To: design team
Subject: kick-off, folding camera quadcopter with a 510 socket

A consumer brand wants a pocketable camera drone for adults who also carry 510-thread cartridges. We make it under contract. It is a folding quadcopter that films in flight and, on the ground, powers a cartridge from its own battery. The plan is 100,000 a year, at an ex-works cost of no more than 17 US dollars.

What it must do:
- Hover for 0.14 h on a charge, on 12 W, from a 3.7 V supply.
- Weigh no more than 125 g ready to fly.
- Fold by hand into the brand's case, 140 × 135 × 60 mm inside. Open arms must stay put against 1 N pushed sideways at a rotor.
- Send live video to a phone. The user sets the view by hand, anywhere from level to straight down.
- Take cartridges with the standard M7 × 0.5 thread, ends 3.6 to 5 mm long, and 1 ohm or more. The socket must be dead in flight and when the craft is off, and no single draw may last longer than 15 seconds.
- Charge from a USB-C plug at 5 V with the battery in place. The user also swaps the battery without tools, and must not be able to fit it upside down.
- Work in dry air, indoors or outdoors in calm weather, from 5 to 40 °C.

The factory is a plastics moulder with a small-electronics line. Its moulds open along one straight line, without sliding cores. Assembly is by hand, with screwdrivers, small presses and simple nests, so nothing may need adjusting by a skilled fitter.

Please come back with a layout, the drive sizing and a list of what still needs testing.

**Design reasoning**

**1. Weight and energy**
- The pieces add up to about 111 g, so I state that mass and size the drive for it; a budget of 98 g would fall 13 g short. Each rotor then hovers at 0.111 × 9.81 / 4 = 0.27 N.
- I estimate 0.43 N a rotor at 8,800 rpm. Four give 1.72 N on a full cell: 1.6 times the weight at 111 g, and 1.4 times at the 125 g limit. At 3.7 V the 1.6 falls to an estimated 1.3, a thin margin that stays open: control near an empty cell is to be flown, and a miss calls for less mass.
- The flight needs 12 W × 0.14 h = 1.68 Wh. A 3.7 V, 600 mAh cell holds 2.22 Wh, so 76% of it is used.

**2. Large, slow rotors with a 5:1 gear**
- A 104 mm rotor needs an estimated 2.3 mN m at 7,000 rpm to hover.
- Direct drive by a small brushed motor loses. At 0.58 mN m per ampere it takes 4 A a motor, 16 A in all, and the cell gives 0.6 × 25 = 15 A.
- Brushless motors would do it, but each needs a three-phase controller. The cost aim rules them out; a brushed motor needs one transistor and a diode.
- Through 35:7 teeth at 90% efficiency, the 7 × 16 mm coreless motor hovers on 0.95 A at about 2.7 V. Four take 10.3 W; video and electronics add 1.3 W, which makes 11.6 W.
- Rotors of 70 mm would need about 10.3 × 104 / 70 = 15.3 W for the motors alone.
- The motor gives the rotor 3.2 mN m at its rated 1.3 A and 5.0 mN m at 2 A. Full speed needs 2.3 × (8,800 / 7,000)² = 3.6 mN m, so full throttle is for bursts only.

**3. Gears that keep their centres**
- Module 0.3 puts the shafts 6.3 mm apart. The contact ratio is only about 1.2, so the centres mustn't open. The can's head therefore sits in the same moulding that holds the upper bush.
- A nylon pinion runs dry on an acetal gear. The rotor shaft turns in two oiled bronze bushes, and its shoulders take lift and weight.

**4. Arms that fold at two heights**
- The pivots on each side are 62.5 mm apart lengthwise, and the arms are 64 and 67 mm long. At one height they would collide.
- Folding them side by side would add an 18 mm pod on each side and take the width from 120 to about 156 mm, over the case's 135 mm.
- So the rear hinges lie 12.8 mm lower. The rear arms fold forward first, and the front arms close over them. Where their centre lines cross, 9 mm is left for the folded rear blades.
- The front pods come up to the wide rear ears after 97°, so their travel ends there. Narrower ears would fold slimmer; I accept 120 mm.

**5. Hinges that hold without a spring to fit**
- Each arm ends in a ring that turns on a spigot of the lower shell, with 0.1 mm of play a side. One screw draws the shells together through it, and the ends of the shell's notch are the stops.
- A metal spring would be one more piece for each arm. Instead the arm cover ends in a moulded tongue, whose pad clicks over 0.6 mm ridges. It rests 0.2 mm up a ridge's flank and so presses the arm onto its stop.
- The estimated hold is 0.1 N m, or 0.1 / 0.067 = 1.5 N at a rear rotor. The rotor's own reaction is 5 mN m at most.

**6. A hollow arm with the motor in its leg**
- The arm is an ABS channel with 1.1 mm walls, closed from below by a cover that carries pod cup, motor seat and leg in one piece. The motor leads run inside.
- Flight hardly loads it: where the rear arm is shallowest, 0.43 N × 45 mm on about 13 mm³ of section modulus is 1.5 MPa. Handling and landings decide. Forced up or down at its tip, an arm yields from about 40 MPa × 13 mm³ / 45 mm = 12 N by estimate.

**7. Blades that open by spinning**
- Two nylon blades swing on 2 mm pins of the hub, under a cap with one screw. A blade of about 0.47 g, centred 25 mm out, pulls 10 N at 8,800 rpm. Even without the cap's help the pin sees 10 N × 1 mm / 0.785 mm³ = 13 MPa.
- The blades rise 2.2°, because at rest they hang in their slots. The rear ones then clear their arms by only about 1 mm.

**8. A 510 socket to be locked out in flight**
- The socket is turned brass, nickelled, set hot into a collar in the roof. Two ribs carry a cartridge's leverage to the flanks.
- The centre pin stands 3.5 mm below the rim and sinks 1.5 mm on a silicone cushion, which nominally covers ends of 3.6 to 5 mm; the shortest sinks it by only 0.1 mm. The cushion is also the insulator, so no separate spring is needed.
- At 4.2 V a 1 ohm cartridge draws 4.2 A, through a 6.5 A plug. A white peg near the nose works a switch in series with a transistor that the processor releases only with the motors stopped. It cuts out after 10 s or at 5 A. There is no fuse, and one would let 4.2 A pass until the cell is flat if the socket's load transistor failed closed. Before release a second transistor must lie in series with it, worked by the peg through a timer of its own, and only while the processor is on and the motors are stopped, or a press on the peg would still power the socket in flight or when off; its room and heat on the flight board have to be worked out, and the model doesn't have it yet.

**9. Boards and leads**
- The flight board lies partly over the battery, with a bending tab of the roof as power button. The nose board carries the USB-C inlet, charger, peg switch and headlamps. The charger stops below 0 and above 45 °C, the usual upper limit for charging such cells; 50 °C would be 5 °C over it. Charging may therefore pause on a 40 °C day; if it does, the charge current must come down.
- Each motor's AWG 28 leads pass through the hinge ring in a trough round a sleeve, clear of the screw boss. The video lead loops through the nose, so it can be plugged in with the belly cover off.

**10. Camera and battery**
- The camera turns on 4 mm trunnions, held with 0.1 mm of play between lower shell and belly cover. O-rings of 1 mm cord hold the angle: the belly cover's cheeks leave them only 0.8 mm at the rim. Lugs stop the camera at 0° and 90°.
- The pack slides in at the tail and meets a three-pole 10 A plug; flight takes 8.4 A at most. A clip moulded into its floor lets go under a thumb. Two rails in the bay's lower corners refuse an upside-down pack.

**Making it with straight-opening moulds**
- ABS for shells, arms and pack, polycarbonate for the light strip and lenses, nylon for blades, hubs and pinions, acetal for gears and peg. All are moulded; at this volume the moulds cost little per piece.
- Side openings would need sliding cores, so the battery bay, USB-C opening, headlamp notches and trunnion seats all open at a parting edge.
- Rotor shafts and centre pins are cold headed; at 400,000 shafts a year the dies pay off against turning.

**Assembly and service**
1. Press the pinions on the motors and the gears on the shafts. Press the bushes and motors in, close each arm with three screws, and press on its propeller.
2. Press the peg on its switch, screw both boards into the lower shell, set the arms on their spigots and plug in the motors.
3. Fit strip, lenses and socket to the top shell, plug in the socket, close it and drive six screws from below.
4. Lay in the camera, connect the video board and fit the belly cover with four screws.
5. Weld the pack's lid on, for which the factory must confirm an ultrasonic welder, and slide the pack in.

A blade is changed by one screw, and an arm by opening the body.

**Check against the brief**
- Volume of 100,000: the processes suit it, and no piece is adjusted by hand; mould cavities and assembly hours have to be worked out.
- Cost of 17 dollars: not costed; parts and labour must be priced before release. Brushed motors, moulded detents and headed shafts serve it.
- Hover of 0.14 h on 12 W at 3.7 V: 11.6 W by estimate, to be tested. Above about 113 g the 12 W is lost before the mass limit is reached, and the shells must get lighter.
- Mass of 125 g: about 111 g summed, without the boards' components, lead plugs and USB-C receptacle, which aren't pieces of the model yet; to be added up and weighed.
- Case: met, 123 × 120 × 54 mm folded, in 140 × 135 × 60 mm.
- Arms hold at 1 N: 1.5 N by estimate, to be tested.
- Live video: bought module, to be tested. View from level to straight down: the range is met, 0 to 90°; the rings' hold on the angle is to be tested.
- Socket: thread met. The pin's range isn't shown: tolerances and the silicone's set can use up the 0.1 mm, so add them up and raise the pin to suit. The cushion's squeeze, the 10 s cut-off and the lock-out, in flight and when off, are to be tested. If the load transistor fails closed, the 15-second limit and the lock-out are missed until the second transistor and its timer are in.
- USB-C charging in place and tool-free swap: laid out; the charger and the clip's force are to be tested. Keyed pack: met, with rails 1.2 mm high and only 0.2 mm of headroom.
- Dry use at 5 to 40 °C: to be tested, above all motor heat, dry gear wear and charging at 40 °C.
- Weak spots still open: a hard drop can break an arm, so the buyer must be asked for a drop height; the rear blades pass close to their arms, so that gap needs a tolerance sum; and the folded craft is wide, which I accept because it fits the case.

design.py (build123d, millimetres) builds the pieces and their assembly, and ends with product, the parts list, where each made piece names the folder of its shop programs. Its other words: bodies: what moves as one, the first standing still; joins: how the copies of a body hold; joints: a tree, each at 0 in the pose drawn; stops: copies that meet at the end of a range; couples: gears, screws, belts and cables; followers: pushed along until they touch; cables: drawn only; order: each copy with the way it comes from, and how far; show: about six seconds of the product at work; limbs: a latch, tab or flap that bends as part of its piece; yearly: how many are made in a year; spec: the ratings, loads, sizes and flows of such a product; drives: what moves each axis; balances: it walks, flies, swims or balances. Part 1 of 3:

FILE: design.py
"""Folding camera quadcopter with a 510 socket. x runs to the nose, y to the left, z up from the feet."""
import math
from dataclasses import dataclass
from functools import cache

from build123d import *


WALL = 1.2
DRAFT = 1.0
SHELL_DRAFT = 0.7
GRIP = 0.02  # interference a side of what is pressed into plastic
SMALL_SCREW, SMALL_PILOT, SMALL_CLEAR = 1.4, 1.1, 1.6
TINY_SCREW, TINY_PILOT, TINY_CLEAR = 1.2, 0.95, 1.4
SHELL_SCREW, SHELL_PILOT, SHELL_CLEAR = 1.7, 1.35, 1.9
BOSS_R = 1.7
PILOT_DEPTH = 5.6

# Body. Outlines are corners (x, y, radius) of the left half, from the nose to the tail.
FRONT_SEAM_Z, REAR_SEAM_Z, WAIST_SEAM_Z = 41.5, 28.7, 26.5
SEAM = [(-90, REAR_SEAM_Z), (-27, REAR_SEAM_Z), (-26, WAIST_SEAM_Z), (-21.5, WAIST_SEAM_Z), (-4, FRONT_SEAM_Z), (90, FRONT_SEAM_Z)]
WAIST_Y = 20.7
NOSE = [(63.7, 0, 60), (62, 11.5, 2), (53.5, 25.5, 2), (15, 28.5, 2.5)]
WAIST = [(6, WAIST_Y, 1), (-25, WAIST_Y, 6)]
TAIL = [(-58.5, 13.5, 2), (-60, 0, 60)]
HIP_TOP, HIP_FOOT = (-50, 20.9, 3), (-50, 24.2, 3)  # the flank leans out towards the rear ear
SKIRT_Z, ABOVE_ROOF_Z = 24, 53
ROOF_EDGE_Y = 32
ROOF_EDGE_R, SHOULDER_KNEE_Y, SPINE_INSET = 0.8, 7, 0.15
# x, crown height, then (y, drop) of the panel's edge, the ridge and its foot, and the fall of the shoulder
ROOF = [(-63, 46.5, (7.0, 0.2), (12.0, 0.5), (12.9, 2.3), 0.20),
        (-49, 48.3, (8.0, 0.2), (12.2, 0.7), (13.1, 2.6), 0.18),
        (-35, 49.6, (10.3, 0.3), (12.8, 1.1), (13.7, 2.7), 0.19),
        (-21, 50.4, (11.8, 0.5), (13.8, 1.6), (14.7, 2.3), 0.22),
        (-7, 50.9, (12.4, 0.6), (14.2, 1.7), (15.1, 2.3), 0.25),
        (7, 51.0, (12.4, 0.6), (14.1, 1.8), (14.9, 2.5), 0.28),
        (21, 50.9, (12.2, 0.6), (13.7, 1.9), (14.4, 2.6), 0.26),
        (35, 50.4, (11.8, 0.6), (13.2, 1.9), (13.9, 2.7), 0.24),
        (50, 49.6, (11.3, 0.6), (12.6, 1.9), (13.3, 2.7), 0.22),
        (65, 48.4, (10.6, 0.5), (11.9, 1.7), (12.6, 2.5), 0.20)]
TAIL_FACET = [(-57.5, 14.4, 45.2), (-45.5, 21.5, 44.6), (-51, 21.5, 41.8)]
REAR_EAR = [(-26.5, 11, 1), (-30.5, 36, 3), (-47, 36, 3), (-56.5, 16, 1), (-52, 11, 1)]
REAR_EAR_ROOF = [(10, 38.2), (37, 34.3)]  # y, z
REAR_EAR_FACET = [(-44.8, 34.5, 34.7), (-51.6, 17, 37.2), (-51.7, 26, 34.2)]
FRONT_EAR = [(29, 19, 1), (26.5, 29.6, 3), (14.5, 29.6, 3), (7, 19, 1)]
TRAY_END = (2, 17.2, 1)
TRAY_FOOT = [(63, 0, 60), (61.4, 11.2, 2), (52, 21.8, 2), (15.3, 27, 2.5), (2.5, 16.4, 1)]
FLOOR_Z, KEEL_Z = 24.5, 18
CHIN_X, CHIN_Y, CHEEK_Y = 45, 16.8, 8.9
CHIN = [(CHIN_X, CHEEK_Y, 0.4), (58.5, CHEEK_Y, 1.6), (58.5, 12.4, 1.6), (54.5, CHIN_Y, 2)]
CHIN_ROOT = [(13, CHIN_Y, 1), (7, WAIST_Y, 1)]
FLANK_RECESS_X, FLANK_RECESS_Z, FLANK_RECESS_DEPTH = (-3.5, 5.6), 32.4, 0.2
BELLY_REAR_X, BELLY_Y, BELLY_WALL = -20, 17, 1.0
BELLY_LINE = [(-22, 15), (-17, 15), (-14, 12.6), (6, 12.6), (10, 11.3), (20, 11.3), (23, 10.6), (42, 10.6), (47.5, 18), (60, 19)]  # x, z of its underside
BELLY_DRAFT = 1.5
BELLY_SCREWS = [(2, 11), (2, -11), (37.5, 11), (37.5, -11)]
BELLY_VENTS, BELLY_VENT_PITCH, BELLY_VENT = 5, 3, (18, 1.4)
NOSE_SCREWS = [(45, 19.3), (45, -19.3)]

# Fittings along the crown
STRIP_X, STRIP_W, STRIP_FLANGE = (-37, -21.7), 4.6, 1.0
SOCKET_X, SOCKET_Z = -15, 50.3
SOCKET_FLANGE_D, SOCKET_FLANGE_H, SOCKET_BODY_D, SOCKET_BODY_H = 13, 1.8, 9, 6.4
SOCKET_THREAD, SOCKET_PITCH, SOCKET_THREAD_DEPTH = 7, 0.5, 5.2  # 510 standard: M7 x 0.5
SOCKET_BORE_DEPTH, SOCKET_HOLE_D = 7, 4
SOCKET_RIM, SOCKET_CHAMFER = 1.0, 0.3
AIR_SLOT_W, AIR_SLOT_DEPTH, AIR_RING_D = 1.0, 0.4, 9
SOCKET_GROOVE_Z, SOCKET_GROOVE = -2, (0.8, 0.35)  # width and depth of the groove that anchors it
COLLAR_DEPTH, COLLAR_WALL, HAUNCH_R, HAUNCH_DEPTH = 5, 1.4, 8, (1.2, 2.8)
SOCKET_RIB_PITCH, SOCKET_RIB_T, SOCKET_RIB_Z = 10.6, 1.05, 43  # two ribs take a cartridge's leverage to the flanks
# The pin stands 3.5 below the rim and sinks 1.5, for 510 ends of 3.6 to 5 mm.
PIN_DEPTH, PIN_D, PIN_L, PIN_HEAD_D, PIN_HEAD_H, PIN_CHAMFER = 3.5, 2, 6.3, 3.6, 0.6, 0.2
INSULATOR_D, INSULATOR_FLANGE, INSULATOR_STEM, INSULATOR_BEAD, INSULATOR_GRIP = 6, 0.6, 2.1, 0.4, 0.1
CUSHION_D, CUSHION_H = 4.6, SOCKET_BORE_DEPTH - PIN_DEPTH - PIN_HEAD_H
BUTTON_X, BUTTON_SIDE, BUTTON_CORNER, BUTTON_SLIT, BUTTON_NECK, BUTTON_TOP_Z = 1, 7.2, 0.9, 0.7, 4, 50.9
FINGER_RING, FINGER_GROOVE = (4.2, 4.8, 1.8), (0.5, 0.25)
BUTTON_HINGE_X, BUTTON_HINGE_T, BUTTON_GAP, BUTTON_TURN = (-5.5, -1.3), 1, 0.05, 2.7
POWER_SWITCH_X = 3.6
PEG_X, PEG_D, PEG_TOP_Z = 51.5, 5.4, 54
PEG_FLANGE_Z, PEG_FLANGE_T, PEG_PLAY, PEG_LIFT = 42.8, 1, 0.2, 0.3
LAMP_AT, LAMP_ANGLE, LAMP_W, LAMP_H = (57.75, 18.5), 31.3, 7, 1.9
USB_W, USB_H = 9.4, 3.6  # USB-C receptacle, 8.94 x 3.26

# Boards and switches
FLIGHT_BOARD_X, FLIGHT_BOARD_Y, FLIGHT_BOARD_Z, FLIGHT_BOARD_T = (-39, 14), 18.6, 36, 0.8
FLIGHT_SCREWS = [(x, y) for x in (-22, -5) for y in (16.1, -16.1)]
PLUG_PROPS = ((10, 14.5), (-36, 17))  # posts under the flight board, by the left motors' plugs
OUTPUT_BOARD = [(61.6, 4.55, 0), (54.4, 17.8, 0), (49.4, 17.8, 0), (45.2, 13.6, 0), (34.8, 13.6, 0)]
OUTPUT_BOARD_Z, OUTPUT_BOARD_T = 37.2, 0.8
OUTPUT_BOARD_PLAY = 0.2  # in its rebate in the nose
OUTPUT_SCREWS = BELLY_SCREWS[2:]
VIDEO_BOARD_X, VIDEO_BOARD, VIDEO_BOARD_Z = 19, (25, 24, 0.8), 16.5
VIDEO_SCREWS = [(VIDEO_BOARD_X - 10, 9.5), (VIDEO_BOARD_X + 10, -9.5)]
VIDEO_SOCKETS, VIDEO_SOCKET = [(10, 6), (0, 7.5)], (4, 7, 2.4)  # for the lens lead, and for supply and serial line
BOARD_HOLE = 1.6
# where the leads meet the boards (x, y)
MOTOR_PLUGS = {"front left": (10.5, 14), "front right": (10.5, -14), "rear left": (-35.5, 14), "rear right": (-35.5, -14)}
VIDEO_PLUG, LINK_PLUG, INLET_PLUG, SOCKET_PLUG = (11.6, 5.4), (11.6, -4.4), (38.2, -2), (-34, 3.4)
ANTENNA_PAD = (-32, -4.6)
FLOOR_WINDOW = (7, 33, 12, 3)  # lets the video leads down and the video board's heat up
PLUG_PITCH, PLUG_H = 1.25, 4.2  # upright PicoBlade, 1 A
MOTOR_PLUG_SIZES = (1.2, 0.8, 2.3)  # pitch, height of the leads and reach of the mouth: Pico-EZmate, 3 A
SOCKET_PLUG_SIZES = (2, 1, 4.2)  # the same of Pico-Lock 2.0, 6.5 A
VIDEO_WIRES = {"VIDEO": "red", "GND": "black", "TX": "yellow", "RX": "green"}
LINK_WIRES = {"VBAT": "red", "GND": "black", "NTC": "white", "CHG": "orange", "PEG": "yellow", "LIGHT": "blue"}
SWITCH, SWITCH_BUTTON_D, SWITCH_H, SWITCH_TRAVEL = (4.5, 4.5, 3.3), 2.3, 7, 0.25

# Battery pack
PACK_X, PACK_Y, PACK_WALL = (-59.5, -8), 14, 1.1
PACK_Z, PACK_RIM_Z = KEEL_Z + WALL, 30.1
BAY_Y, BAY_END_X, BAY_TOP_Z = PACK_Y + 0.1, PACK_X[1] + 0.05, PACK_RIM_Z + PACK_WALL + 0.2
KEEL_TAIL_X = -57
PACK_POSTS = [(-42, 8.5), (-42, -8.5)]  # they keep the pack down
KEY_H, KEY_PLAY = 1.2, 0.3  # rails in the bay's lower corners refuse a pack that is upside down
CELL, CELL_X, TAPE, TAPE_X = (41, 25, 8), -35.5, (22, 20, 1.2), -27.5
CONTACT_W, CONTACT_H, CONTACT_L, CONTACT_PITCH, CONTACT_PIN, CONTACT_FLANGE = 9.5, 3.5, 5, 3, (1.0, 3.5), 1.2
CONTACT_Z, CONTACT_POLES = PACK_RIM_Z - CONTACT_H, (CONTACT_PITCH, 0, -CONTACT_PITCH)  # plus, thermistor, minus
HEADER_X, HEADER_T, HEADER_HOLE, HEADER_PLAY = -4.8, 3, 1.2, 0.1  # the plug's upright, from the floor to the flight board
# The clip is a tongue in the pack's floor: a thumb presses it in and draws the pack out by its ribs
LATCH_ROOT_X, LATCH_TIP_X, LATCH_Y, LATCH_SLOT = -43, -57.1, 7.5, 1.0
BARB_X, BARB_L, BARB_W, BARB_H = -54.5, 2.4, 1.8, 0.8
BARB_PLAY, LATCH_TURN = 0.25, 5.6
THUMB_RIBS, THUMB_PITCH, THUMB_Y, THUMB_Z, THUMB_NOTCH = 3, 2.6, 5, 16.8, (-48, 5.5)
PACK_GRIP_Y, PACK_GRIP_W = 9, 3  # ribs for a fingernail

# Camera
CAMERA_AT = (52.5, 0, FLOOR_Z)
CAMERA_H, CAMERA_W, CAMERA_HALF_L, CAMERA_WALL = 11, 16.2, 5, 1.1
BEZEL_H, BEZEL_W, BEZEL_L = 7.6, 10.5, 7.2
TRUNNION_D, TRUNNION_Y, TRUNNION_BORE = 4, 11.5, 2
CAMERA_PEGS, CAMERA_PEG_D = [(x, y) for x in (3, -3) for y in (5.8, -5.8)], 1.2
MODULE_SIDE, MODULE_BASE, MODULE_BARREL_D, MODULE_NOSE_D = 8, 3, 6.5, 5
LENS_PAD, LENS_PAD_SQUEEZE = (7, 7, 2), 0.65  # foam on the module's back keeps it pressed onto its seat
O_RING_CORD = 1
TILT_LUG, TILT_LUG_T = (3.3, 5.2), 1.4  # reach and thickness of the lugs that end the tilt

# Arms. Along an arm x runs from the pivot to the rotor; heights in a pod count from its top.
# They are sized for flight and for folding: forced up or down at its tip, an arm yields from about 15 N.
RING_R, RING_BORE_R, RING_H = 5.4, 4.3, 7
RING_PLAY, NECK_LIFT, HINGE_PLAY = 0.2, 0.7, 0.1  # the detent lifts the ring against the top shell, so its end play lies below
SPIGOT_H, SPIGOT_SEAT, RING_RIBS = 2.9, 0.5, (90, 200, -20)
SLEEVE_R, SLEEVE_H, TROUGH_R = 2.8, 5.7, 3.5  # the leads lie in a trough round the sleeve, clear of the screw boss
ARM_WALL, NECK_Y, BEAM_Y, ARM_EDGE_R, CREASE_SKEW = 1.1, 4.5, 5.1, 0.9, 0.55
RING_SLOT_Y, RING_SLOT_H = 2, 5.1  # the leads' way through the ring
COVER_SCREW_X, COVER_BOSS_H, COVER_RECESS = 27, 2, 1
# The detent's tongue tapers from a fulcrum. It rests bent on a bump's steeper flank, which holds the arm on its stop up to 0.1 N m.
TONGUE_TIP_X, TONGUE_ROOT_X, TONGUE_END_X, TONGUE_T, FULCRUM = 5.7, 20, 33, (1.3, 2.6), (1.2, 1.5)
TONGUE_POINT_X, TONGUE_TIP_Y = 17, 2.2  # its end narrows, so that the flank can't jam it against the channel's wall
PAD_L, PAD_Y, PAD_FLANK, PRELOAD = 2.2, 0.4, 60, 0.2
BUMP_H, BUMP_CREST, BUMP_HOLD, BUMP_LEAD = 0.6, 0.3, 40, 35
VENT, VENT_FIRST, VENT_PITCH, VENT_Y = (2.4, 1.7), 11.4, 3.9, 2.1
POD_R, POD_WALL, POD_SEAM, POD_DEPTH = 9.1, 1.05, 11.5, 16.5
WINDOW_R, SPOKE_W, DECK_HOLE_RADIUS = (3.25, 5.9), 1.1, 7.1
POD_LUG, POD_LUG_TOP = [(11, 4.5, 3.4), (6, 4.5, 0.3)], 1.5
POD_LIP = [(13.1, 0, 11), (10.4, 7.3, 1.5), (4.2, 7.8, 0.7)]
POD_LIP_TOP, POD_LIP_BLEND, GUARD_HOLE_AT = 7, 0.5, (10.7, 34)
POD_SCREWS, POD_BOSS_TOP = [(-7.3, 6.7), (-7.3, -6.7)], 4.4
POD_PILOT_ANGLE = 112
LEG_HALF, LEG_CORNER = 4.8, 1.1

# Rotor drive
MOTOR_D, MOTOR_L, MOTOR_SHAFT_D, MOTOR_SHAFT_L, MOTOR_RPM = 7, 16, 0.8, 5, 60000  # the fast winding, which this weight needs
MOTOR_FACE, MOTOR_SEAT = 5, 2.8
MODULE, PINION_TEETH, GEAR_TEETH, TOOTH_SHIFT, BACKLASH = 0.3, 7, 35, 0.5, 0.08  # the backlash comes off the gear
PINION_TIP_D, PINION_L, PINION_BORE = 2.9, 2.1, MOTOR_SHAFT_D - 2 * GRIP  # contact ratio 1.2, and 1.09 with the centres 0.05 open
GEAR_CENTRES = MODULE * (PINION_TEETH + GEAR_TEETH) / 2
GEAR_TOP, GEAR_L, GEAR_HUB = 2.5, 1.7, 0.6
GEAR_FOOT = GEAR_TOP + GEAR_L
BUSH_BORE, BUSH_D, BUSH_L, BUSH_TOP = 2, 4, 1.5, 0.5
JOURNAL_D, BARREL_D, SHAFT_END_D = 1.96, 2.4, 1.9
SHAFT_TOP, SHAFT_FOOT, END_PLAY = 2.6, 13.2, 0.3
LEAD_D, LEAD_WAY = 0.6, 3.3
MOTOR_LEAD_D, POWER_LEAD_D, CAMERA_LEAD_D = 0.8, 1.3, 0.9  # AWG 28, AWG 22 and a screened lead

# Propeller. Heights count from the pod's top.
HUB_FOOT, HUB_PLATE, HUB_SLOT, HUB_CAP, HUB_TOP = 0.3, 2.9, 3.9, 5.9, 7.5
HUB_R, BLADE_PIN_X, BLADE_PIN_D = 3.7, 5, 2
HUB_BLOCK, HUB_SCREW_SEAT = (3.5, 6.8), 6.6
ROOT_R, ROOT_T, ROOT_TIP_X = 3.1, 1.8, 8.6
GATE_FLAT = 0.45  # on the back of the root: the gate's stub stays clear of the hub's block
BLADE_EDGE = 0.55
BLADE_CONE = 2.2  # the blades rise from their roots, so that they clear the rear arms by 1 mm as they hang in their slots
# distance from the pin, leading edge (y, z), trailing edge (y, z), thickness, camber
BLADE = [(-1, (2.6, 0), (-2.6, 0), 1.0, 0),
         (3, (3.1, 0), (-3.1, 0), 1.0, 0),
         (7, (4.9, 0.6), (-5.1, -1.1), 1.0, 0.2),
         (11, (6.2, 1.4), (-6.6, -2.7), 1.0, 0.55),
         (15, (6.4, 1.5), (-6.9, -3.2), 1.0, 0.7),
         (19, (6.1, 1.4), (-6.5, -3.1), 1.0, 0.7),
         (23, (5.7, 1.05), (-6.1, -2.9), 0.95, 0.65),
         (27, (5.3, 0.8), (-5.6, -2.65), 0.9, 0.6),
         (31, (4.9, 0.6), (-5.1, -2.4), 0.85, 0.55),
         (35, (4.5, 0.4), (-4.6, -2.15), 0.8, 0.5),
         (39, (4.1, 0.25), (-4.1, -1.85), 0.8, 0.4),
         (43, (3.7, 0.1), (-3.7, -1.6), 0.75, 0.35),
         (47, (3.2, 0), (-3.2, -1.4), 0.7, 0.35)]
BLADE_TIP_R = 1.2
BLADE_FOLD = 90


@dataclass(frozen=True)
class Arm:
    """The sizes of a left arm; the right one is its mirror image."""
    pivot: tuple
    heading: float  # open, from +x
    fold: float  # turn that closes it
    stow: float  # turn of the hub, from across the arm, that lays the blades beside the body
    length: float
    ear_z: float  # face of the lower ear
    pod_z: float
    beam: tuple  # x, skew of the crease, half width, top
    underside: tuple  # x, z between neck and pod
    foot_half: float
    facing: int  # of its motor's plug: 1 to the nose, -1 to the tail

    @property
    def ring_z(self):
        return self.ear_z + RING_PLAY

    @property
    def seam_z(self):
        return self.pod_z - POD_SEAM

    @property
    def neck_z(self):
        return self.ring_z + NECK_LIFT

    @property
    def boss_z(self):
        """Where the cover meets the boss of its screw."""
        return self.underside_z(COVER_SCREW_X) + COVER_BOSS_H

    def underside_z(self, x):
        (x0, z0), (x1, z1) = next(stretch for stretch in zip(self.underside, self.underside[1:]) if x <= stretch[1][0])
        return z0 + (z1 - z0) * max(x - x0, 0) / (x1 - x0)


# A front arm closes until its pod lies against the wide rear ear.
FRONT = Arm(pivot=(20.5, 21.5), heading=59, fold=97, stow=20, length=64, ear_z=34, pod_z=43.2, foot_half=3.4, facing=1,
            beam=((2, 0, NECK_Y, 41.2), (8, 0, NECK_Y, 41.2), (17, CREASE_SKEW, NECK_Y, 40.4), (18.5, CREASE_SKEW, BEAM_Y, 41.1), (58, 0, BEAM_Y, 39.6)),
            underside=((29, 34.9), (34, 33.1), (53, 31.7)))
REAR = Arm(pivot=(-42, 26.5), heading=132, fold=-121, stow=-8, length=67, ear_z=21.2, pod_z=26.3, foot_half=4, facing=-1,
           beam=((2, 0, NECK_Y, 28.4), (8, 0, NECK_Y, 28.4), (18, -CREASE_SKEW, NECK_Y, 28.4), (23, -CREASE_SKEW, BEAM_Y, 26.9), (61, 0, BEAM_Y, 22.7)),
           underside=((22, 22.1), (30, 19.6), (35, 17.4), (56, 14.8)))

# name, arm, side, way of turning (1 anticlockwise), heading of the hub, swing of its two blades
ROTORS = [("front left", FRONT, 1, 1, 131, (2, -3)),
          ("front right", FRONT, -1, -1, 46, (-5, 5)),
          ("rear left", REAR, 1, -1, 55, (-7, 7)),
          ("rear right", REAR, -1, 1, 123, (-3, 4))]
# The mesh reverses the turn, so an anticlockwise rotor has the clockwise motor. By the rotor's way: the motor, and its plus and minus leads.
MOTORS = {1: ("Motor", ("red", "blue")), -1: ("Reverse motor", ("white", "black"))}


def slope(angle):
    return math.tan(math.radians(angle))


def polar(radius, angle, about=(0, 0)):
    return about[0] + radius * math.cos(math.radians(angle)), about[1] + radius * math.sin(math.radians(angle))


def both_sides(half):
    """A whole outline from its left half."""
    return [*half, *[(x, -y, r) for x, y, r in reversed(half) if y]]


def oblong(x0, x1, half, radius=0.0, y=0.0):
    return [(x1, y - half, radius), (x1, y + half, radius), (x0, y + half, radius), (x0, y - half, radius)]


def outline(corners, z, inset=0.0):
    """The wire round anticlockwise corners at height z, moved inward by inset."""
    points, bends = [Vector(x, y, z) for x, y, _ in corners], []
    for k, (point, (_, _, radius)) in enumerate(zip(points, corners)):
        come, go = (point - points[k - 1]).normalized(), (points[(k + 1) % len(points)] - point).normalized()
        turn = math.atan2(come.cross(go).Z, come.dot(go))
        inward, hand = Vector(0, 0, 1).cross(come + go), math.copysign(1, turn)
        point += inward * (inset / (1 + come.dot(go)))
        radius = radius and max(radius - hand * inset, 0.25)
        reach = radius * math.tan(abs(turn) / 2)
        bends.append((point - come * reach, point + inward.normalized() * (hand * radius * (1 / math.cos(turn / 2) - 1)), point + go * reach, radius))
    edges = []
    for (start, middle, end, radius), following in zip(bends, bends[1:] + bends[:1]):
        edges += [Edge.make_three_point_arc(start, middle, end)] if radius else []
        edges.append(Edge.make_line(end, following[0]))
    return Wire(edges)


def drafted(corners, base, tip, inset=0.0, draft=DRAFT):
    """A prism that has the outline's size at height base and narrows towards tip."""
    return Solid.make_loft([outline(corners, base, inset), outline(corners, tip, inset + abs(tip - base) * slope(draft))], ruled=True)


def post(at, base, tip, radius, draft=0.6):
    """A round boss, or the pin that cores a hole: radius at its tip, wider at its base."""
    plane = Plane((*at, base), z_dir=(0, 0, tip - base))
    if not draft:
        return Solid.make_cylinder(radius, abs(tip - base), plane)
    return Solid.make_cone(radius + abs(tip - base) * slope(draft), radius, abs(tip - base), plane)


def dowel(at, base, tip, radius, lead=0.3, draft=0.0):
    """A peg or spigot with a lead-in at its tip."""
    plane, length = Plane((*at, base), z_dir=(0, 0, tip - base)), abs(tip - base)
    profile = [(0, 0), (radius + length * slope(draft), 0), (radius, length - lead), (radius - lead, length), (0, length)]
    return turned(profile).moved(plane.location)


def across(points, half):
    """A side profile (x, z), run across from -half to half."""
    return Solid.extrude(Face(Wire.make_polygon([(x, -half, z) for x, z in points])), (0, 2 * half, 0))


def under(line, half=90, depth=-30):
    """All that lies below a side line."""
    return across([*line, (line[-1][0], depth), (line[0][0], depth)], half)


def inside_line(line, wall):
    """A side line, moved up square to itself by wall."""
    normals = [Vector(z0 - z1, x1 - x0).normalized() for (x0, z0), (x1, z1) in zip(line, line[1:])]
    shifts = [(a + b) * (wall / (1 + a.dot(b))) for a, b in zip(normals[:1] + normals, normals + normals[-1:])]
    return [(x + shift.X, z + shift.Y) for (x, z), shift in zip(line, shifts)]


def along(points, x0, x1):
    """A cross section (y, z), run from x0 to x1."""
    return Solid.extrude(Face(Wire.make_polygon([(x0, y, z) for y, z in points])), (x1 - x0, 0, 0))


def facet(corners, wall):
    """The plane through three corners, moved inward by wall."""
    a, b, c = map(Vector, corners)
    normal = (b - a).cross(c - a).normalized()
    return Plane(a - normal * wall, z_dir=normal)


def pair(shape):
    return [shape, shape.mirror(Plane.XZ)]


def turned(points):
    """A solid of revolution about z from its profile (radius, z)."""
    return Solid.revolve(Face(Wire.make_polygon([(r, 0, z) for r, z in points])), 360, Axis.Z)


def closed(top, points):
    return Wire([top, *[Edge.make_line(a, b) for a, b in zip(points, points[1:])]])


def shoulder_section(row, wall):
    """The two sloping shoulders, joined by an arc that the spine hides."""
    x, crown, _, _, (foot_y, drop), fall = row
    half = [(x, y, crown - drop - wall - fall * (y - foot_y)) for y in (SHOULDER_KNEE_Y, 2 * foot_y - SHOULDER_KNEE_Y, ROOF_EDGE_Y)]
    poles = [(x, -y, z) for _, y, z in reversed(half)] + half
    return closed(Edge.make_bspline(poles, [0, 0, 0, 1, 2, 3, 4, 4, 4], 2), [poles[-1], (x, ROOF_EDGE_Y, 0), (x, -ROOF_EDGE_Y, 0), poles[0]])


def spine_section(row, wall):
    """The raised middle of the roof: a crowned panel, a bevel and a ridge on each side."""
    x, crown, *creases, _ = row
    panel, ridge, foot = [Vector(x, y - 0.6 * wall, crown - drop - wall) for y, drop in creases]
    sunk = foot + (foot - ridge) * 0.6
    half = [panel, ridge, sunk, Vector(x, sunk.Y, REAR_EAR_ROOF[0][1])]
    path = half + [Vector(x, -p.Y, p.Z) for p in reversed(half)]
    return closed(Edge.make_bezier(path[-1], (x, 0, crown - wall + creases[0][1]), panel), path)


@cache
def roof(section, wall=0.0):
    return Solid.make_loft([section(row, wall and wall + 0.05) for row in ROOF])


def flank_inset(z):
    return (z - FRONT_SEAM_Z) * slope(SHELL_DRAFT)


@cache
def canopy(wall=0.0):
    """The top shell's outer body; with wall, the room inside it."""
    low = SKIRT_Z - wall
    with BuildPart() as hull:
        add(Solid.make_loft([outline(both_sides([*NOSE, *WAIST, hip, *TAIL]), z, wall + flank_inset(z)) for hip, z in ((HIP_FOOT, low), (HIP_TOP, ABOVE_ROOF_Z))], ruled=True))
        add(roof(shoulder_section, wall), mode=Mode.INTERSECT)
        if not wall:
            fillet(hull.faces().sort_by(Axis.Z)[-1].edges(), ROOF_EDGE_R)
        add(roof(spine_section, wall) & drafted(both_sides([*NOSE, *WAIST, HIP_TOP, *TAIL]), FRONT_SEAM_Z, ABOVE_ROOF_Z, wall + SPINE_INSET, 2))
        add(pair(Solid.make_cylinder(20, 6, facet(TAIL_FACET, wall))), mode=Mode.SUBTRACT)
    with BuildPart() as ear:
        add(drafted(REAR_EAR, REAR.ear_z, FRONT_SEAM_Z, wall - (REAR_SEAM_Z - REAR.ear_z) * slope(DRAFT)))
        (y0, z0), (y1, z1) = REAR_EAR_ROOF
        split(bisect_by=Plane((0, y0, z0 - wall), z_dir=(0, z0 - z1, y1 - y0)), keep=Keep.BOTTOM)
        fillet(ear.faces().sort_by(Axis.Z)[-1].edges(), 0.2 if wall else 0.8)
        split(bisect_by=facet(REAR_EAR_FACET[::-1], wall), keep=Keep.BOTTOM)
    return hull.part.fuse(*pair(ear.part))


@cache
def below_seam():
    return under(SEAM)


def tray_outline(z, inset):
    """The nose of the lower shell at height z: its sides lean in from the seam."""
    part = (FRONT_SEAM_Z - z) / (FRONT_SEAM_Z - FRONT.ear_z + WALL)
    return outline(both_sides([[a + (b - a) * part for a, b in zip(rim, foot)] for rim, foot in zip([*NOSE, TRAY_END], TRAY_FOOT)]), z, inset)


@cache
def hull(wall=0.0):
    """The lower shell's outer body; with wall, the room inside it."""
    top, tray_z = FRONT_SEAM_Z + 1 + wall, FRONT.ear_z - WALL
    tub = both_sides([*CHIN, *CHIN_ROOT, WAIST[1], HIP_FOOT, *TAIL])
    with BuildPart() as ear:
        add(drafted(REAR_EAR, REAR_SEAM_Z + 1 + wall, REAR.ear_z - WALL + wall, wall))
        if not wall:
            fillet(ear.faces().sort_by(Axis.Z)[0].edges(), 0.6)
    with BuildPart() as body:
        add(drafted(tub, top, FLOOR_Z + wall, wall, SHELL_DRAFT))
        add(Solid.make_loft([tray_outline(z, 1.1 * wall) for z in (tray_z + wall, top)]))
        add(drafted(oblong(KEEL_TAIL_X - 2 * wall, BAY_END_X + WALL + 0.2, BAY_Y + WALL + 0.2, 1.5), FLOOR_Z + 2 + wall, KEEL_Z + wall, wall))
        add(pair(ear.part))
        if wall < WALL:
            add(pair(drafted(FRONT_EAR, FRONT.ear_z, tray_z + wall, wall)))
    return body.part


def arm_way(arm, reach=16):
    """The notch that a left arm's neck sweeps; its two ends are the stops."""
    first, last = sorted((arm.heading, arm.heading + arm.fold))
    start, end = polar(NECK_Y + 0.02, first - 90, arm.pivot), polar(NECK_Y + 0.02, last + 90, arm.pivot)
    corners = [start, polar(reach, first, start), polar(1.6 * reach, (first + last) / 2, arm.pivot), polar(reach, last, end), end]
    return drafted([(*corner, 0) for corner in corners], arm.ear_z, arm.ring_z + RING_H + 1.5, draft=-DRAFT)


def battery_bay():
    """The pack's way in, through the tail of the lower shell."""
    return drafted(oblong(-90, BAY_END_X, BAY_Y), PACK_Z, BAY_TOP_Z + 1, draft=-0.6)


def key_rails(x0, x1, more=0.0):
    """The bay's two rails; with more, what the pack leaves free for them."""
    foot, side = BAY_Y - KEY_H - more, BAY_Y + 0.3
    return pair(along([(foot, PACK_Z), (side, PACK_Z), (side, PACK_Z + side - foot)], x0, x1))


def latch_notch():
    """The thumb's way through the keel, with a window on each side for the clip's barbs."""
    (end_x, half), catch_x, wide = THUMB_NOTCH, BARB_X - BARB_PLAY, LATCH_Y + BARB_PLAY
    plan = [(end_x, half, 2), (BARB_X + BARB_L + 0.6, half, 0), (BARB_X + BARB_L + 0.6, wide, 0), (catch_x, wide, 0), (catch_x, half, 0), (-70, half, 0)]
    return drafted(both_sides(plan), KEEL_Z - 1, PACK_Z + 1, draft=0)


def battery_gate():
    """The top of the pack's opening, in the tail of the top shell."""
    return drafted(oblong(-90, KEEL_TAIL_X + 3, BAY_Y + 0.3), REAR_SEAM_Z - 1, BAY_TOP_Z)


def usb_notch():
    return drafted(oblong(NOSE[1][0] - 1, 90, USB_W / 2), FRONT_SEAM_Z - USB_H, FRONT_SEAM_Z + 1, draft=-DRAFT)


def board_rebate():
    """The output board reaches into the nose's wall, so that the receptacle's mouth lies at the outer face and a plug seats fully."""
    return drafted(both_sides(OUTPUT_BOARD), OUTPUT_BOARD_Z - OUTPUT_BOARD_PLAY, FRONT_SEAM_Z + 1, -OUTPUT_BOARD_PLAY, -DRAFT)


def lamp_place(side):
    return Location((LAMP_AT[0], side * LAMP_AT[1], FRONT_SEAM_Z), (0, 0, side * LAMP_ANGLE))


def lamp_notches():
    return [drafted(oblong(-2, 0.6, LAMP_W / 2 + 0.02), LAMP_H, -1, draft=-DRAFT).moved(lamp_place(side)) for side in (1, -1)]


def trunnion_seat(half=TRUNNION_Y + 0.5):
    x, _, z = CAMERA_AT
    return Solid.make_cylinder(TRUNNION_D / 2 + 0.1, 2 * half, Plane((x, -half, z), z_dir=(0, 1, 0)))


def tilt_stops(x0, x1, base, tip):
    """Ribs on the inner faces of the cheeks, which the camera's lugs meet."""
    return pair(drafted(oblong(CAMERA_AT[0] + x0, CAMERA_AT[0] + x1, 0.65, y=CAMERA_W / 2 + 0.75), base, tip, draft=0.6))


def pivots():
    return [(arm, side, (arm.pivot[0], side * arm.pivot[1])) for _, arm, side, *_ in ROTORS]


def spigot_seat_z(arm):
    return arm.ear_z + SPIGOT_H - SPIGOT_SEAT


def strip_plan(more=0.0):
    (x0, x1), half = STRIP_X, STRIP_W / 2 + more
    return [(x1, -half, 0), (x1, half, 0), (x0 - more, half, half - 0.05), (x0 - more, -half, half - 0.05)]


def socket_recess():
    return post((SOCKET_X, 0), ABOVE_ROOF_Z, SOCKET_Z, SOCKET_FLANGE_D / 2 + 0.05)


def button_slit():
    """The cut round the power button, which stays joined to the roof at its tail side."""
    half = BUTTON_SIDE / 2
    plan = oblong(BUTTON_X - half, BUTTON_X + half, half, BUTTON_CORNER)
    ring = drafted(plan, SOCKET_RIB_Z, ABOVE_ROOF_Z, -BUTTON_SLIT, 0) - drafted(plan, SOCKET_RIB_Z, ABOVE_ROOF_Z, draft=0)
    return ring - drafted(oblong(BUTTON_X - BUTTON_SIDE, BUTTON_X, BUTTON_NECK / 2), SOCKET_RIB_Z, ABOVE_ROOF_Z, draft=0)


def button_hinge(wall=BUTTON_HINGE_T):
    """The hollow under the button's neck, where the roof is thinned to bend."""
    return drafted(oblong(*BUTTON_HINGE_X, BUTTON_SIDE / 2 + BUTTON_SLIT / 2), SOCKET_RIB_Z, ABOVE_ROOF_Z, draft=0) & roof(spine_section, wall)


def hinge_boss(arm, side, at):
    """The screw boss that passes through an arm's ring, three ribs that centre the ring, and the curved wall that its top bears on."""
    ring_top = arm.ring_z + RING_H
    pilot_z, pilot_r, roof_z = ring_top - 1.2, RING_BORE_R - HINGE_PLAY - 0.1, ring_top + 9
    rib = across([(0, pilot_z), (pilot_r - 0.3, pilot_z), (pilot_r, pilot_z + 0.5), (pilot_r, ring_top), (RING_R + 0.3, ring_top), (RING_R + 0.7, ABOVE_ROOF_Z), (0, ABOVE_ROOF_Z)], 1)
    rib &= drafted(oblong(-1, 8, 0.52), pilot_z, ABOVE_ROOF_Z, draft=-0.6)
    wall = turned([(RING_BORE_R, ring_top), (RING_R, ring_top), (RING_R + 0.1, roof_z), (RING_BORE_R - 0.1, roof_z)])
    lead_gap = [(0, 0, 0), *[(*polar(3 * RING_R, side * turn), 0) for turn in (RING_RIBS[1], 270, RING_RIBS[2])]]
    wall -= drafted(lead_gap, ring_top, roof_z, draft=0)
    return post(at, ABOVE_ROOF_Z, spigot_seat_z(arm), BOSS_R).fuse(wall.moved(Location((*at, 0))), *[rib.moved(Location((*at, 0), (0, 0, side * turn))) for turn in RING_RIBS])


def socket_collar():
    """The collar flares into the roof beyond the flange's recess, and a rib ties it to the flanks before and behind."""
    radius, foot_z = SOCKET_BODY_D / 2 + COLLAR_WALL, SOCKET_Z - COLLAR_DEPTH
    profile = [(0, foot_z), (radius, foot_z), (radius + 0.04, SOCKET_Z - HAUNCH_DEPTH[1]), (HAUNCH_R, SOCKET_Z - HAUNCH_DEPTH[0]), (HAUNCH_R + 0.1, ABOVE_ROOF_Z), (0, ABOVE_ROOF_Z)]
    collar = turned(profile).moved(Location((SOCKET_X, 0, 0))) & drafted(oblong(STRIP_X[1] + 0.15, 0, 2 * HAUNCH_R), foot_z, ABOVE_ROOF_Z, draft=-0.6)
    ribs = [drafted(oblong(x - SOCKET_RIB_T / 2, x + SOCKET_RIB_T / 2, WAIST_Y), SOCKET_RIB_Z, ABOVE_ROOF_Z, draft=-0.55)
            for x in (SOCKET_X - SOCKET_RIB_PITCH / 2, SOCKET_X + SOCKET_RIB_PITCH / 2)]
    return collar.fuse(*ribs)


def top_shell_fittings():
    """Bosses, ribs and collars that hang from the roof, and the blade by which the power button presses its switch."""
    fittings = [*[hinge_boss(*pivot) for pivot in pivots()], socket_collar(),
                *[post(at, ABOVE_ROOF_Z, FRONT.ear_z, BOSS_R) for at in NOSE_SCREWS],
                *[post(at, ABOVE_ROOF_Z, BAY_TOP_Z, 1) for at in PACK_POSTS],
                post((PEG_X, 0), ABOVE_ROOF_Z, PEG_FLANGE_Z + PEG_LIFT, PEG_D / 2 + PEG_PLAY + WALL),
                drafted(oblong(POWER_SWITCH_X - 0.5, POWER_SWITCH_X + 0.5, 2), FLIGHT_BOARD_Z + FLIGHT_BOARD_T + SWITCH_H + BUTTON_GAP, ABOVE_ROOF_Z, draft=-0.6)]
    return (Part(fittings) & canopy(WALL / 2)).solids()


def peg_guide():
    """The bore that guides the peg over 5 mm, with a lead-in below and a countersink in the roof."""
    radius, foot_z = PEG_D / 2 + PEG_PLAY, PEG_FLANGE_Z + PEG_LIFT
    profile = [(0, foot_z - 0.1), (radius + 0.45, foot_z - 0.1), (radius + 0.03, foot_z + 0.35), (radius - 0.03, foot_z + 5.6), (radius + 1.6, foot_z + 7.5), (0, foot_z + 7.5)]
    return turned(profile).moved(Location((PEG_X, 0, 0)))


@cache
def make_top_shell():
    bosses = [*[(at, spigot_seat_z(arm)) for arm, _, at in pivots()], *[(at, FRONT.ear_z) for at in NOSE_SCREWS]]
    width, depth = FINGER_GROOVE
    with BuildPart() as shell:
        add(canopy())
        add([below_seam(), battery_gate(), *lamp_notches()], mode=Mode.SUBTRACT)
        add(canopy(WALL), mode=Mode.SUBTRACT)
        add(top_shell_fittings())
        add([post(at, z, z + PILOT_DEPTH, SHELL_PILOT / 2 - 0.03) for at, z in bosses], mode=Mode.SUBTRACT)
        add([socket_recess(), post((SOCKET_X, 0), ABOVE_ROOF_Z, FRONT_SEAM_Z, SOCKET_BODY_D / 2 - GRIP, 0), peg_guide(),
             drafted(strip_plan(0.03), FRONT_SEAM_Z, ABOVE_ROOF_Z, draft=0)], mode=Mode.SUBTRACT)
        add(button_hinge(), mode=Mode.SUBTRACT)
        add(button_slit(), mode=Mode.SUBTRACT)
        with BuildSketch(Plane.XY.offset(BUTTON_TOP_Z - depth)):  # finger ring
            with Locations((BUTTON_X, 0)):
                RectangleRounded(*FINGER_RING)
                RectangleRounded(FINGER_RING[0] - 2 * width, FINGER_RING[1] - 2 * width, FINGER_RING[2] - width, mode=Mode.SUBTRACT)
        extrude(amount=1, mode=Mode.SUBTRACT)
    return shell.part


def spigot_hollow(arm, at, more=0.0):
    """The hollow under a spigot, where the screw's head lies."""
    return post(at, arm.ear_z - WALL - 1, spigot_seat_z(arm) - 1 + more, 2.8 + more, DRAFT)


def belly_pilot(at, more=0.0):
    return post(at, FLOOR_Z - 1, FLOOR_Z + PILOT_DEPTH + more, SHELL_PILOT / 2 - 0.03 + more)


def detent_bumps(arm):
    """One ridge keeps a left arm open, the other keeps it closed: a steep flank holds, a shallow one leads in."""
    foot = PAD_Y - PRELOAD / slope(BUMP_HOLD)
    crest = foot + BUMP_H / slope(BUMP_HOLD)
    section = [(foot, 0), (crest, BUMP_H), (crest + BUMP_CREST, BUMP_H), (crest + BUMP_CREST + BUMP_H / slope(BUMP_LEAD), 0)]
    hand = math.copysign(1, arm.fold)
    return [along([(way * y, z) for y, z in section], TONGUE_TIP_X + 0.2, TONGUE_TIP_X + PAD_L).moved(Location((*arm.pivot, arm.ear_z), (0, 0, heading)))
            for heading, way in ((arm.heading, hand), (arm.heading + arm.fold, -hand))]


@cache
def make_lower_shell():
    floor = FLOOR_Z + WALL
    board_posts = [*[(at, FLIGHT_BOARD_Z) for at in FLIGHT_SCREWS], *[(at, OUTPUT_BOARD_Z) for at in OUTPUT_SCREWS]]
    with BuildPart() as shell:
        add(hull())
        add(hull(WALL), mode=Mode.SUBTRACT)
        add(below_seam(), mode=Mode.INTERSECT)
        add([battery_bay(), usb_notch(), trunnion_seat(), *pair(arm_way(FRONT)), *pair(arm_way(REAR)), *pair(flank_recess())], mode=Mode.SUBTRACT)
        add([latch_notch(), board_rebate()], mode=Mode.SUBTRACT)
        # spigots with their sleeves, detents, bosses, the props under switches and plugs, the bay's rails
        add([*[dowel(at, arm.ear_z - 0.3, arm.ear_z + SPIGOT_H, RING_BORE_R - HINGE_PLAY - 0.03, draft=0.6) for arm, _, at in pivots()],
             *[post(at, arm.ear_z + SPIGOT_H, arm.ear_z + SLEEVE_H, SLEEVE_R) for arm, _, at in pivots()],
             *[side for arm in (FRONT, REAR) for bump in detent_bumps(arm) for side in pair(bump)],
             *[post(at, FRONT.ear_z - 0.3, FRONT.ear_z + 1.2, BOSS_R + 1) for at in NOSE_SCREWS],
             *[post(at, floor - 0.3, top, BOSS_R - 0.05) for at, top in board_posts],
             *[post(at, floor - 0.3, FLOOR_Z + PILOT_DEPTH + 1, BOSS_R + 0.15) for at in BELLY_SCREWS],
             post((POWER_SWITCH_X, 0), floor - 0.3, FLIGHT_BOARD_Z, 1),
             *[side for at, base in zip(PLUG_PROPS, (floor, REAR.ear_z)) for side in pair(post(at, base - 0.3, FLIGHT_BOARD_Z, 1))],
             drafted(oblong(PEG_X - 0.6, PEG_X + 0.6, 6), FRONT.ear_z - 0.3, OUTPUT_BOARD_Z, draft=0.6),
             *tilt_stops(-TILT_LUG_T - 1.3, -TILT_LUG_T, FRONT.ear_z - 0.6, FLOOR_Z + TILT_LUG[0]),
             *key_rails(KEEL_TAIL_X + 0.8, BAY_END_X + 0.5)])
        add([*[spigot_hollow(arm, at) for arm, _, at in pivots()],
             *[post(at, arm.ear_z + SLEEVE_H, spigot_seat_z(arm), BOSS_R + 0.08, 2) for arm, _, at in pivots()],
             *[post(at, FRONT.ear_z + 1.2, FRONT.ear_z, BOSS_R + 0.08, 5) for at in NOSE_SCREWS],
             *[post(at, top, top - 4, SMALL_PILOT / 2, 0) for at, top in board_posts],
             *[belly_pilot(at) for at in BELLY_SCREWS],
             drafted(oblong(*FLOOR_WINDOW), FLOOR_Z - 1, floor + 1, draft=0),
             drafted(header_plan(), FLOOR_Z, floor + 1, -HEADER_PLAY, 0)], mode=Mode.SUBTRACT)
        add([*[post(at, arm.ear_z, arm.ear_z + SPIGOT_H, SHELL_CLEAR / 2, 0) for arm, _, at in pivots()],
             *[post(at, FRONT.ear_z - 2, FRONT.ear_z + 1, SHELL_CLEAR / 2, 0) for at in NOSE_SCREWS]], mode=Mode.SUBTRACT)
    return shell.part


def header_plan():
    return oblong(HEADER_X - HEADER_T / 2, HEADER_X + HEADER_T / 2, CONTACT_W / 2)


def flank_recess():
    """The sunk panel in the left flank, behind the front ear."""
    y = WAIST_Y - FLANK_RECESS_DEPTH - 0.1
    return drafted(oblong(*FLANK_RECESS_X, 0.5, y=y + 0.5), FLANK_RECESS_Z, FRONT_SEAM_Z + 1, draft=0.6)


@cache
def belly(wall=0.0):
    """The belly cover's outer body; with wall, the room inside it."""
    with BuildPart() as body:
        add(drafted(both_sides([*CHIN[:3], (*CHIN[3][:1], BELLY_Y, 2), (BELLY_REAR_X, BELLY_Y, 2)]), FLOOR_Z + wall, 8, wall - wall * slope(BELLY_DRAFT), BELLY_DRAFT))
        add(under(inside_line(BELLY_LINE, wall)), mode=Mode.SUBTRACT)
    return body.part


def keel_way():
    return drafted(oblong(-60, BAY_END_X + WALL + 0.4, BAY_Y + WALL + 0.35), FLOOR_Z + 2, KEEL_Z - 0.2)


def belly_well(at, more=0.0):
    return post(at, 9, FLOOR_Z - WALL + more, 1.8 + more)


@cache
def make_belly_cover():
    with BuildPart() as cover:
        add(belly())
        add(belly(BELLY_WALL), mode=Mode.SUBTRACT)
        add([keel_way(), trunnion_seat()], mode=Mode.SUBTRACT)
        for at in BELLY_SCREWS:
            add(post(at, 9, FLOOR_Z, 2.8) & belly(BELLY_WALL / 2))
            add([belly_well(at), post(at, 9, FLOOR_Z, SHELL_CLEAR / 2, 0)], mode=Mode.SUBTRACT)
        add(tilt_stops(TILT_LUG[0], TILT_LUG[0] + 1.5, FLOOR_Z, FLOOR_Z - 2.5))
        for at in VIDEO_SCREWS:
            add(post(at, 9, VIDEO_BOARD_Z, BOSS_R) & belly(BELLY_WALL / 2))
            add(post(at, VIDEO_BOARD_Z, VIDEO_BOARD_Z - 3.8, SMALL_PILOT / 2, 0), mode=Mode.SUBTRACT)
        with BuildSketch(Plane.XY.offset(10)):
            with Locations((VIDEO_BOARD_X + 1, 0)), GridLocations(0, BELLY_VENT_PITCH, 1, BELLY_VENTS):
                SlotOverall(*BELLY_VENT)
        extrude(amount=3, mode=Mode.SUBTRACT)
    return cover.part


@cache
def make_blue_strip():
    with BuildPart() as strip:
        add(drafted(strip_plan(STRIP_FLANGE), FRONT_SEAM_Z, ABOVE_ROOF_Z, draft=0) & roof(spine_section, WALL))
        add(drafted(strip_plan(), FRONT_SEAM_Z, ABOVE_ROOF_Z, draft=0) & roof(spine_section))
        add(roof(spine_section, WALL + STRIP_FLANGE), mode=Mode.SUBTRACT)
    return strip.part


@cache
def make_lamp_lens():
    with BuildPart() as lens:
        with BuildSketch():
            with Locations((-WALL / 2, 0)):
                Rectangle(WALL, LAMP_W)
            with Locations((-WALL - 0.55, 0)):
                Rectangle(1.1, LAMP_W + 2)
        extrude(amount=LAMP_H)
    return lens.part

@cache
def make_socket():
    top, tap_r, body_r = SOCKET_FLANGE_H, (SOCKET_THREAD - SOCKET_PITCH) / 2, SOCKET_BODY_D / 2
    (width, depth), ring_z = SOCKET_GROOVE, top - AIR_SLOT_DEPTH
    with BuildPart() as socket:
        with BuildSketch(Plane.XZ):
            Polygon((SOCKET_HOLE_D / 2, -SOCKET_BODY_H), (SOCKET_BODY_D / 2 - SOCKET_CHAMFER, -SOCKET_BODY_H), (SOCKET_BODY_D / 2, SOCKET_CHAMFER - SOCKET_BODY_H),
                    (body_r, SOCKET_GROOVE_Z), (body_r - depth, SOCKET_GROOVE_Z), (body_r - depth, SOCKET_GROOVE_Z + width), (body_r, SOCKET_GROOVE_Z + width),
                    (body_r, 0), (SOCKET_FLANGE_D / 2, 0), (SOCKET_FLANGE_D / 2, top - SOCKET_RIM), (SOCKET_FLANGE_D / 2 - SOCKET_RIM, top),
                    (AIR_RING_D / 2, top), (AIR_RING_D / 2, ring_z), (SOCKET_THREAD / 2 + SOCKET_CHAMFER, ring_z), (SOCKET_THREAD / 2, ring_z - SOCKET_CHAMFER), (SOCKET_THREAD / 2, top - SOCKET_THREAD_DEPTH),
                    (tap_r, top - SOCKET_THREAD_DEPTH), (tap_r, top - SOCKET_BORE_DEPTH), (SOCKET_HOLE_D / 2, top - SOCKET_BORE_DEPTH), align=None)
        revolve(axis=Axis.Z)
        with Locations((0, 0, top)), PolarLocations(0, 2, 0, 180):
            Box(SOCKET_FLANGE_D + 1, AIR_SLOT_W, 2 * AIR_SLOT_DEPTH, mode=Mode.SUBTRACT)
    return socket.part


@cache
def make_insulator():
    """A silicone grommet: its conical cushion is the centre pin's spring, and its bead keeps it in the socket."""
    bore_r, stem_r, neck = PIN_D / 2 - INSULATOR_GRIP, SOCKET_HOLE_D / 2, SOCKET_BODY_H + SOCKET_FLANGE_H - SOCKET_BORE_DEPTH
    with BuildPart() as grommet:
        with BuildSketch(Plane.XZ):
            Polygon((bore_r, -INSULATOR_STEM), (stem_r - 0.1, -INSULATOR_STEM), (stem_r + INSULATOR_BEAD, -neck - 0.3), (stem_r + INSULATOR_BEAD, -neck), (stem_r, -neck),
                    (stem_r, 0), (INSULATOR_D / 2, 0), (INSULATOR_D / 2, INSULATOR_FLANGE), (CUSHION_D / 2, INSULATOR_FLANGE),
                    (PIN_HEAD_D / 2, CUSHION_H), (bore_r, CUSHION_H), align=None)
        revolve(axis=Axis.Z)
    return grommet.part


@cache
def make_centre_pin():
    with BuildPart() as pin:
        Cylinder(PIN_HEAD_D / 2, PIN_HEAD_H, align=(Align.CENTER, Align.CENTER, Align.MIN))
        Cylinder(PIN_D / 2, PIN_L, align=(Align.CENTER, Align.CENTER, Align.MAX))
        rims = pin.edges().filter_by(GeomType.CIRCLE).sort_by(Axis.Z)
        chamfer([rims[0], rims[-1]], PIN_CHAMFER)
    return pin.part


@cache
def make_peg():
    """A cap that is pressed on its switch's stem. Its origin is the top of its flange."""
    height, seat = PEG_TOP_Z - PEG_FLANGE_Z, OUTPUT_BOARD_Z + OUTPUT_BOARD_T + SWITCH_H - PEG_FLANGE_Z
    with BuildPart() as peg:
        add(post((0, 0), 0, height, PEG_D / 2 - 0.08))
        fillet(peg.edges().sort_by(Axis.Z)[-1], 1.5)
        Cylinder(PEG_D / 2 + 1, PEG_FLANGE_T, align=(Align.CENTER, Align.CENTER, Align.MAX))
        add(post((0, 0), -PEG_FLANGE_T, seat, SWITCH_BUTTON_D / 2 - GRIP, 0), mode=Mode.SUBTRACT)
        add(post((0, 0), seat, height - 1.6, SWITCH_BUTTON_D / 2 - 0.4), mode=Mode.SUBTRACT)
        chamfer(peg.edges().group_by(Axis.Z)[0].sort_by(SortBy.RADIUS)[0], 0.3)
    return peg.part


def beam_section(arm, station, wall):
    x, skew, half, top = station
    low, radius = arm.seam_z - 1 - wall, ARM_EDGE_R - 0.55 * wall
    wide = lambda z: half - wall - (z - arm.neck_z) * slope(DRAFT)
    at = lambda y, z: (x + skew * y, y, z)
    high = top - wall
    side, crest, bulge = wide(high - radius), wide(high - radius) - radius, radius * math.sqrt(0.5)
    edges = [Edge.make_line(at(-wide(low), low), at(wide(low), low)), Edge.make_line(at(wide(low), low), at(side, high - radius)),
             Edge.make_three_point_arc(at(side, high - radius), at(crest + bulge, high - radius + bulge), at(crest, high)),
             Edge.make_line(at(crest, high), at(-crest, high)),
             Edge.make_three_point_arc(at(-crest, high), at(-crest - bulge, high - radius + bulge), at(-side, high - radius)),
             Edge.make_line(at(-side, high - radius), at(-wide(low), low))]
    return Wire(edges)


@cache
def beam(arm, wall=0.0):
    """The arm between ring and pod; with wall, the channel in it."""
    return Solid.make_loft([beam_section(arm, station, wall) for station in arm.beam], ruled=True)


def below_arm(arm):
    """All that lies under the arm's lower edge, which is also where its cover lies."""
    return under([(-30, arm.neck_z), *arm.underside, (arm.length + 35, arm.seam_z)], 35)


def pod_corners(arm, half):
    return [(arm.length + x, y, r) for x, y, r in both_sides(half)]


def pod_room(arm, wall=POD_WALL):
    return post((arm.length, 0), arm.seam_z - 1, arm.pod_z - wall, POD_R - wall - 0.2, DRAFT)


def motor_relief(arm, more=0.0):
    """The can's head lies against it, so the moulding that holds the upper bush also keeps the gears' centres from opening."""
    return post((arm.length + GEAR_CENTRES, 0), arm.seam_z - 1, arm.pod_z - MOTOR_FACE + more, MOTOR_D / 2 + more)


def pinion_relief(arm, more=0.0):
    return post((arm.length + GEAR_CENTRES, 0), arm.seam_z - 1, arm.pod_z - GEAR_FOOT + PINION_L + 0.25 + more, PINION_TIP_D / 2 + 0.25 + more)


def ring_bore(arm, more=0.0):
    return post((0, 0), arm.ring_z - 1, arm.ring_z + RING_H, RING_BORE_R - 0.07 + more)


def left_arm(arm):
    rotor = (arm.length, 0)
    channel = beam(arm, ARM_WALL) - post((0, 0), arm.ring_z + RING_H + 1, arm.ring_z - 1, RING_R + 0.03)
    lead_slot = drafted(oblong(0, 2 * RING_R, RING_SLOT_Y), arm.ring_z - 1, arm.ring_z + RING_SLOT_H)
    with BuildPart() as pod:
        add(post(rotor, arm.seam_z, arm.pod_z, POD_R - 0.2, DRAFT))
        fillet(pod.edges().sort_by(Axis.Z)[-1], 0.8)
        add(drafted(pod_corners(arm, POD_LUG), arm.seam_z, arm.pod_z - POD_LUG_TOP))
        for x, y in POD_SCREWS:
            add(post((arm.length + x, y), arm.seam_z, arm.pod_z - POD_BOSS_TOP, BOSS_R))
    with BuildPart() as part:
        add(beam(arm))
        add(below_arm(arm), mode=Mode.SUBTRACT)
        add(pod.part)
        add(post((0, 0), arm.ring_z, arm.ring_z + RING_H, RING_R - 0.08))
        add([channel, lead_slot, pod_room(arm), motor_relief(arm), pinion_relief(arm), ring_bore(arm)], mode=Mode.SUBTRACT)
        # the fulcrum of the cover's tongue, the boss of the screw behind it, and the seat of the upper bush
        fulcrum = drafted(oblong(TONGUE_ROOT_X, TONGUE_ROOT_X + FULCRUM[0], FULCRUM[1]), arm.neck_z + TONGUE_T[1], arm.ring_z + RING_H, draft=-DRAFT)
        add([rib & beam(arm, ARM_WALL / 2) for rib in (fulcrum, post((COVER_SCREW_X, 0), arm.ring_z + RING_H, arm.boss_z, BOSS_R - 0.15))])
        add(post((COVER_SCREW_X, 0), arm.boss_z, arm.boss_z + 3, TINY_PILOT / 2, 0), mode=Mode.SUBTRACT)
        add(post(rotor, arm.pod_z - 0.3, arm.pod_z - BUSH_TOP - BUSH_L, WINDOW_R[0] - 0.2))
        add(post(rotor, arm.seam_z, arm.pod_z - BUSH_TOP, BUSH_D / 2 - GRIP, 0), mode=Mode.SUBTRACT)
        with BuildSketch(Plane.XY.offset(arm.pod_z - 1.5)):  # windows in the deck
            with Locations(rotor):
                Circle(WINDOW_R[1])
                with PolarLocations(WINDOW_R[1] - 1, 3, 60):
                    Rectangle(WINDOW_R[1], SPOKE_W, mode=Mode.SUBTRACT)
                Circle(WINDOW_R[0], mode=Mode.SUBTRACT)
                Circle(BUSH_BORE / 2 + 0.25)
                with Locations((GEAR_CENTRES, 0)):
                    Circle(MOTOR_SHAFT_D / 2 + 0.4)
                with PolarLocations(DECK_HOLE_RADIUS, 4, 45):
                    Circle(0.55)
        extrude(amount=2, mode=Mode.SUBTRACT)
        with BuildSketch(Plane.XY.offset(arm.seam_z + 3)):
            with Locations((arm.length - VENT_FIRST - VENT_PITCH, 0)), GridLocations(VENT_PITCH, 2 * VENT_Y, 3, 2):
                SlotOverall(*VENT)
        extrude(amount=10, mode=Mode.SUBTRACT)
        for x, y in POD_SCREWS:
            add(post((arm.length + x, y), arm.seam_z, arm.pod_z, SMALL_PILOT / 2, 0), mode=Mode.SUBTRACT)
    return part.part


@cache
def make_front_left_arm():
    return left_arm(FRONT)


@cache
def make_rear_left_arm():
    return left_arm(REAR)


@cache
def make_front_right_arm():
    with BuildPart() as arm:
        add(make_front_left_arm().mirror(Plane.XZ))
    return arm.part


@cache
def make_rear_right_arm():
    with BuildPart() as arm:
        add(make_rear_left_arm().mirror(Plane.XZ))
    return arm.part


def cover_recess(arm, more=0.0):
    return post((COVER_SCREW_X, 0), arm.neck_z - 3, cover_seat_z(arm) + more, TINY_SCREW + 0.08 + more, 0)


def cover_seat_z(arm):
    return arm.boss_z - COVER_BOSS_H + COVER_RECESS


def below_tongue(arm):
    """All that lies under the cover's upper face: it thickens from the tongue's tip to the fulcrum and the screw."""
    tip, root = (arm.neck_z + t for t in TONGUE_T)
    line = [(TONGUE_TIP_X - 1, tip), (TONGUE_TIP_X + 1, tip), (TONGUE_ROOT_X, root), (TONGUE_ROOT_X + FULCRUM[0], root),
            (COVER_SCREW_X - BOSS_R, arm.boss_z), (COVER_SCREW_X + BOSS_R, arm.boss_z), (TONGUE_END_X, arm.underside_z(TONGUE_END_X) + WALL)]
    return under([*line, *[(x, z + WALL) for x, z in (*arm.underside, (arm.length, arm.seam_z)) if x > TONGUE_END_X]])
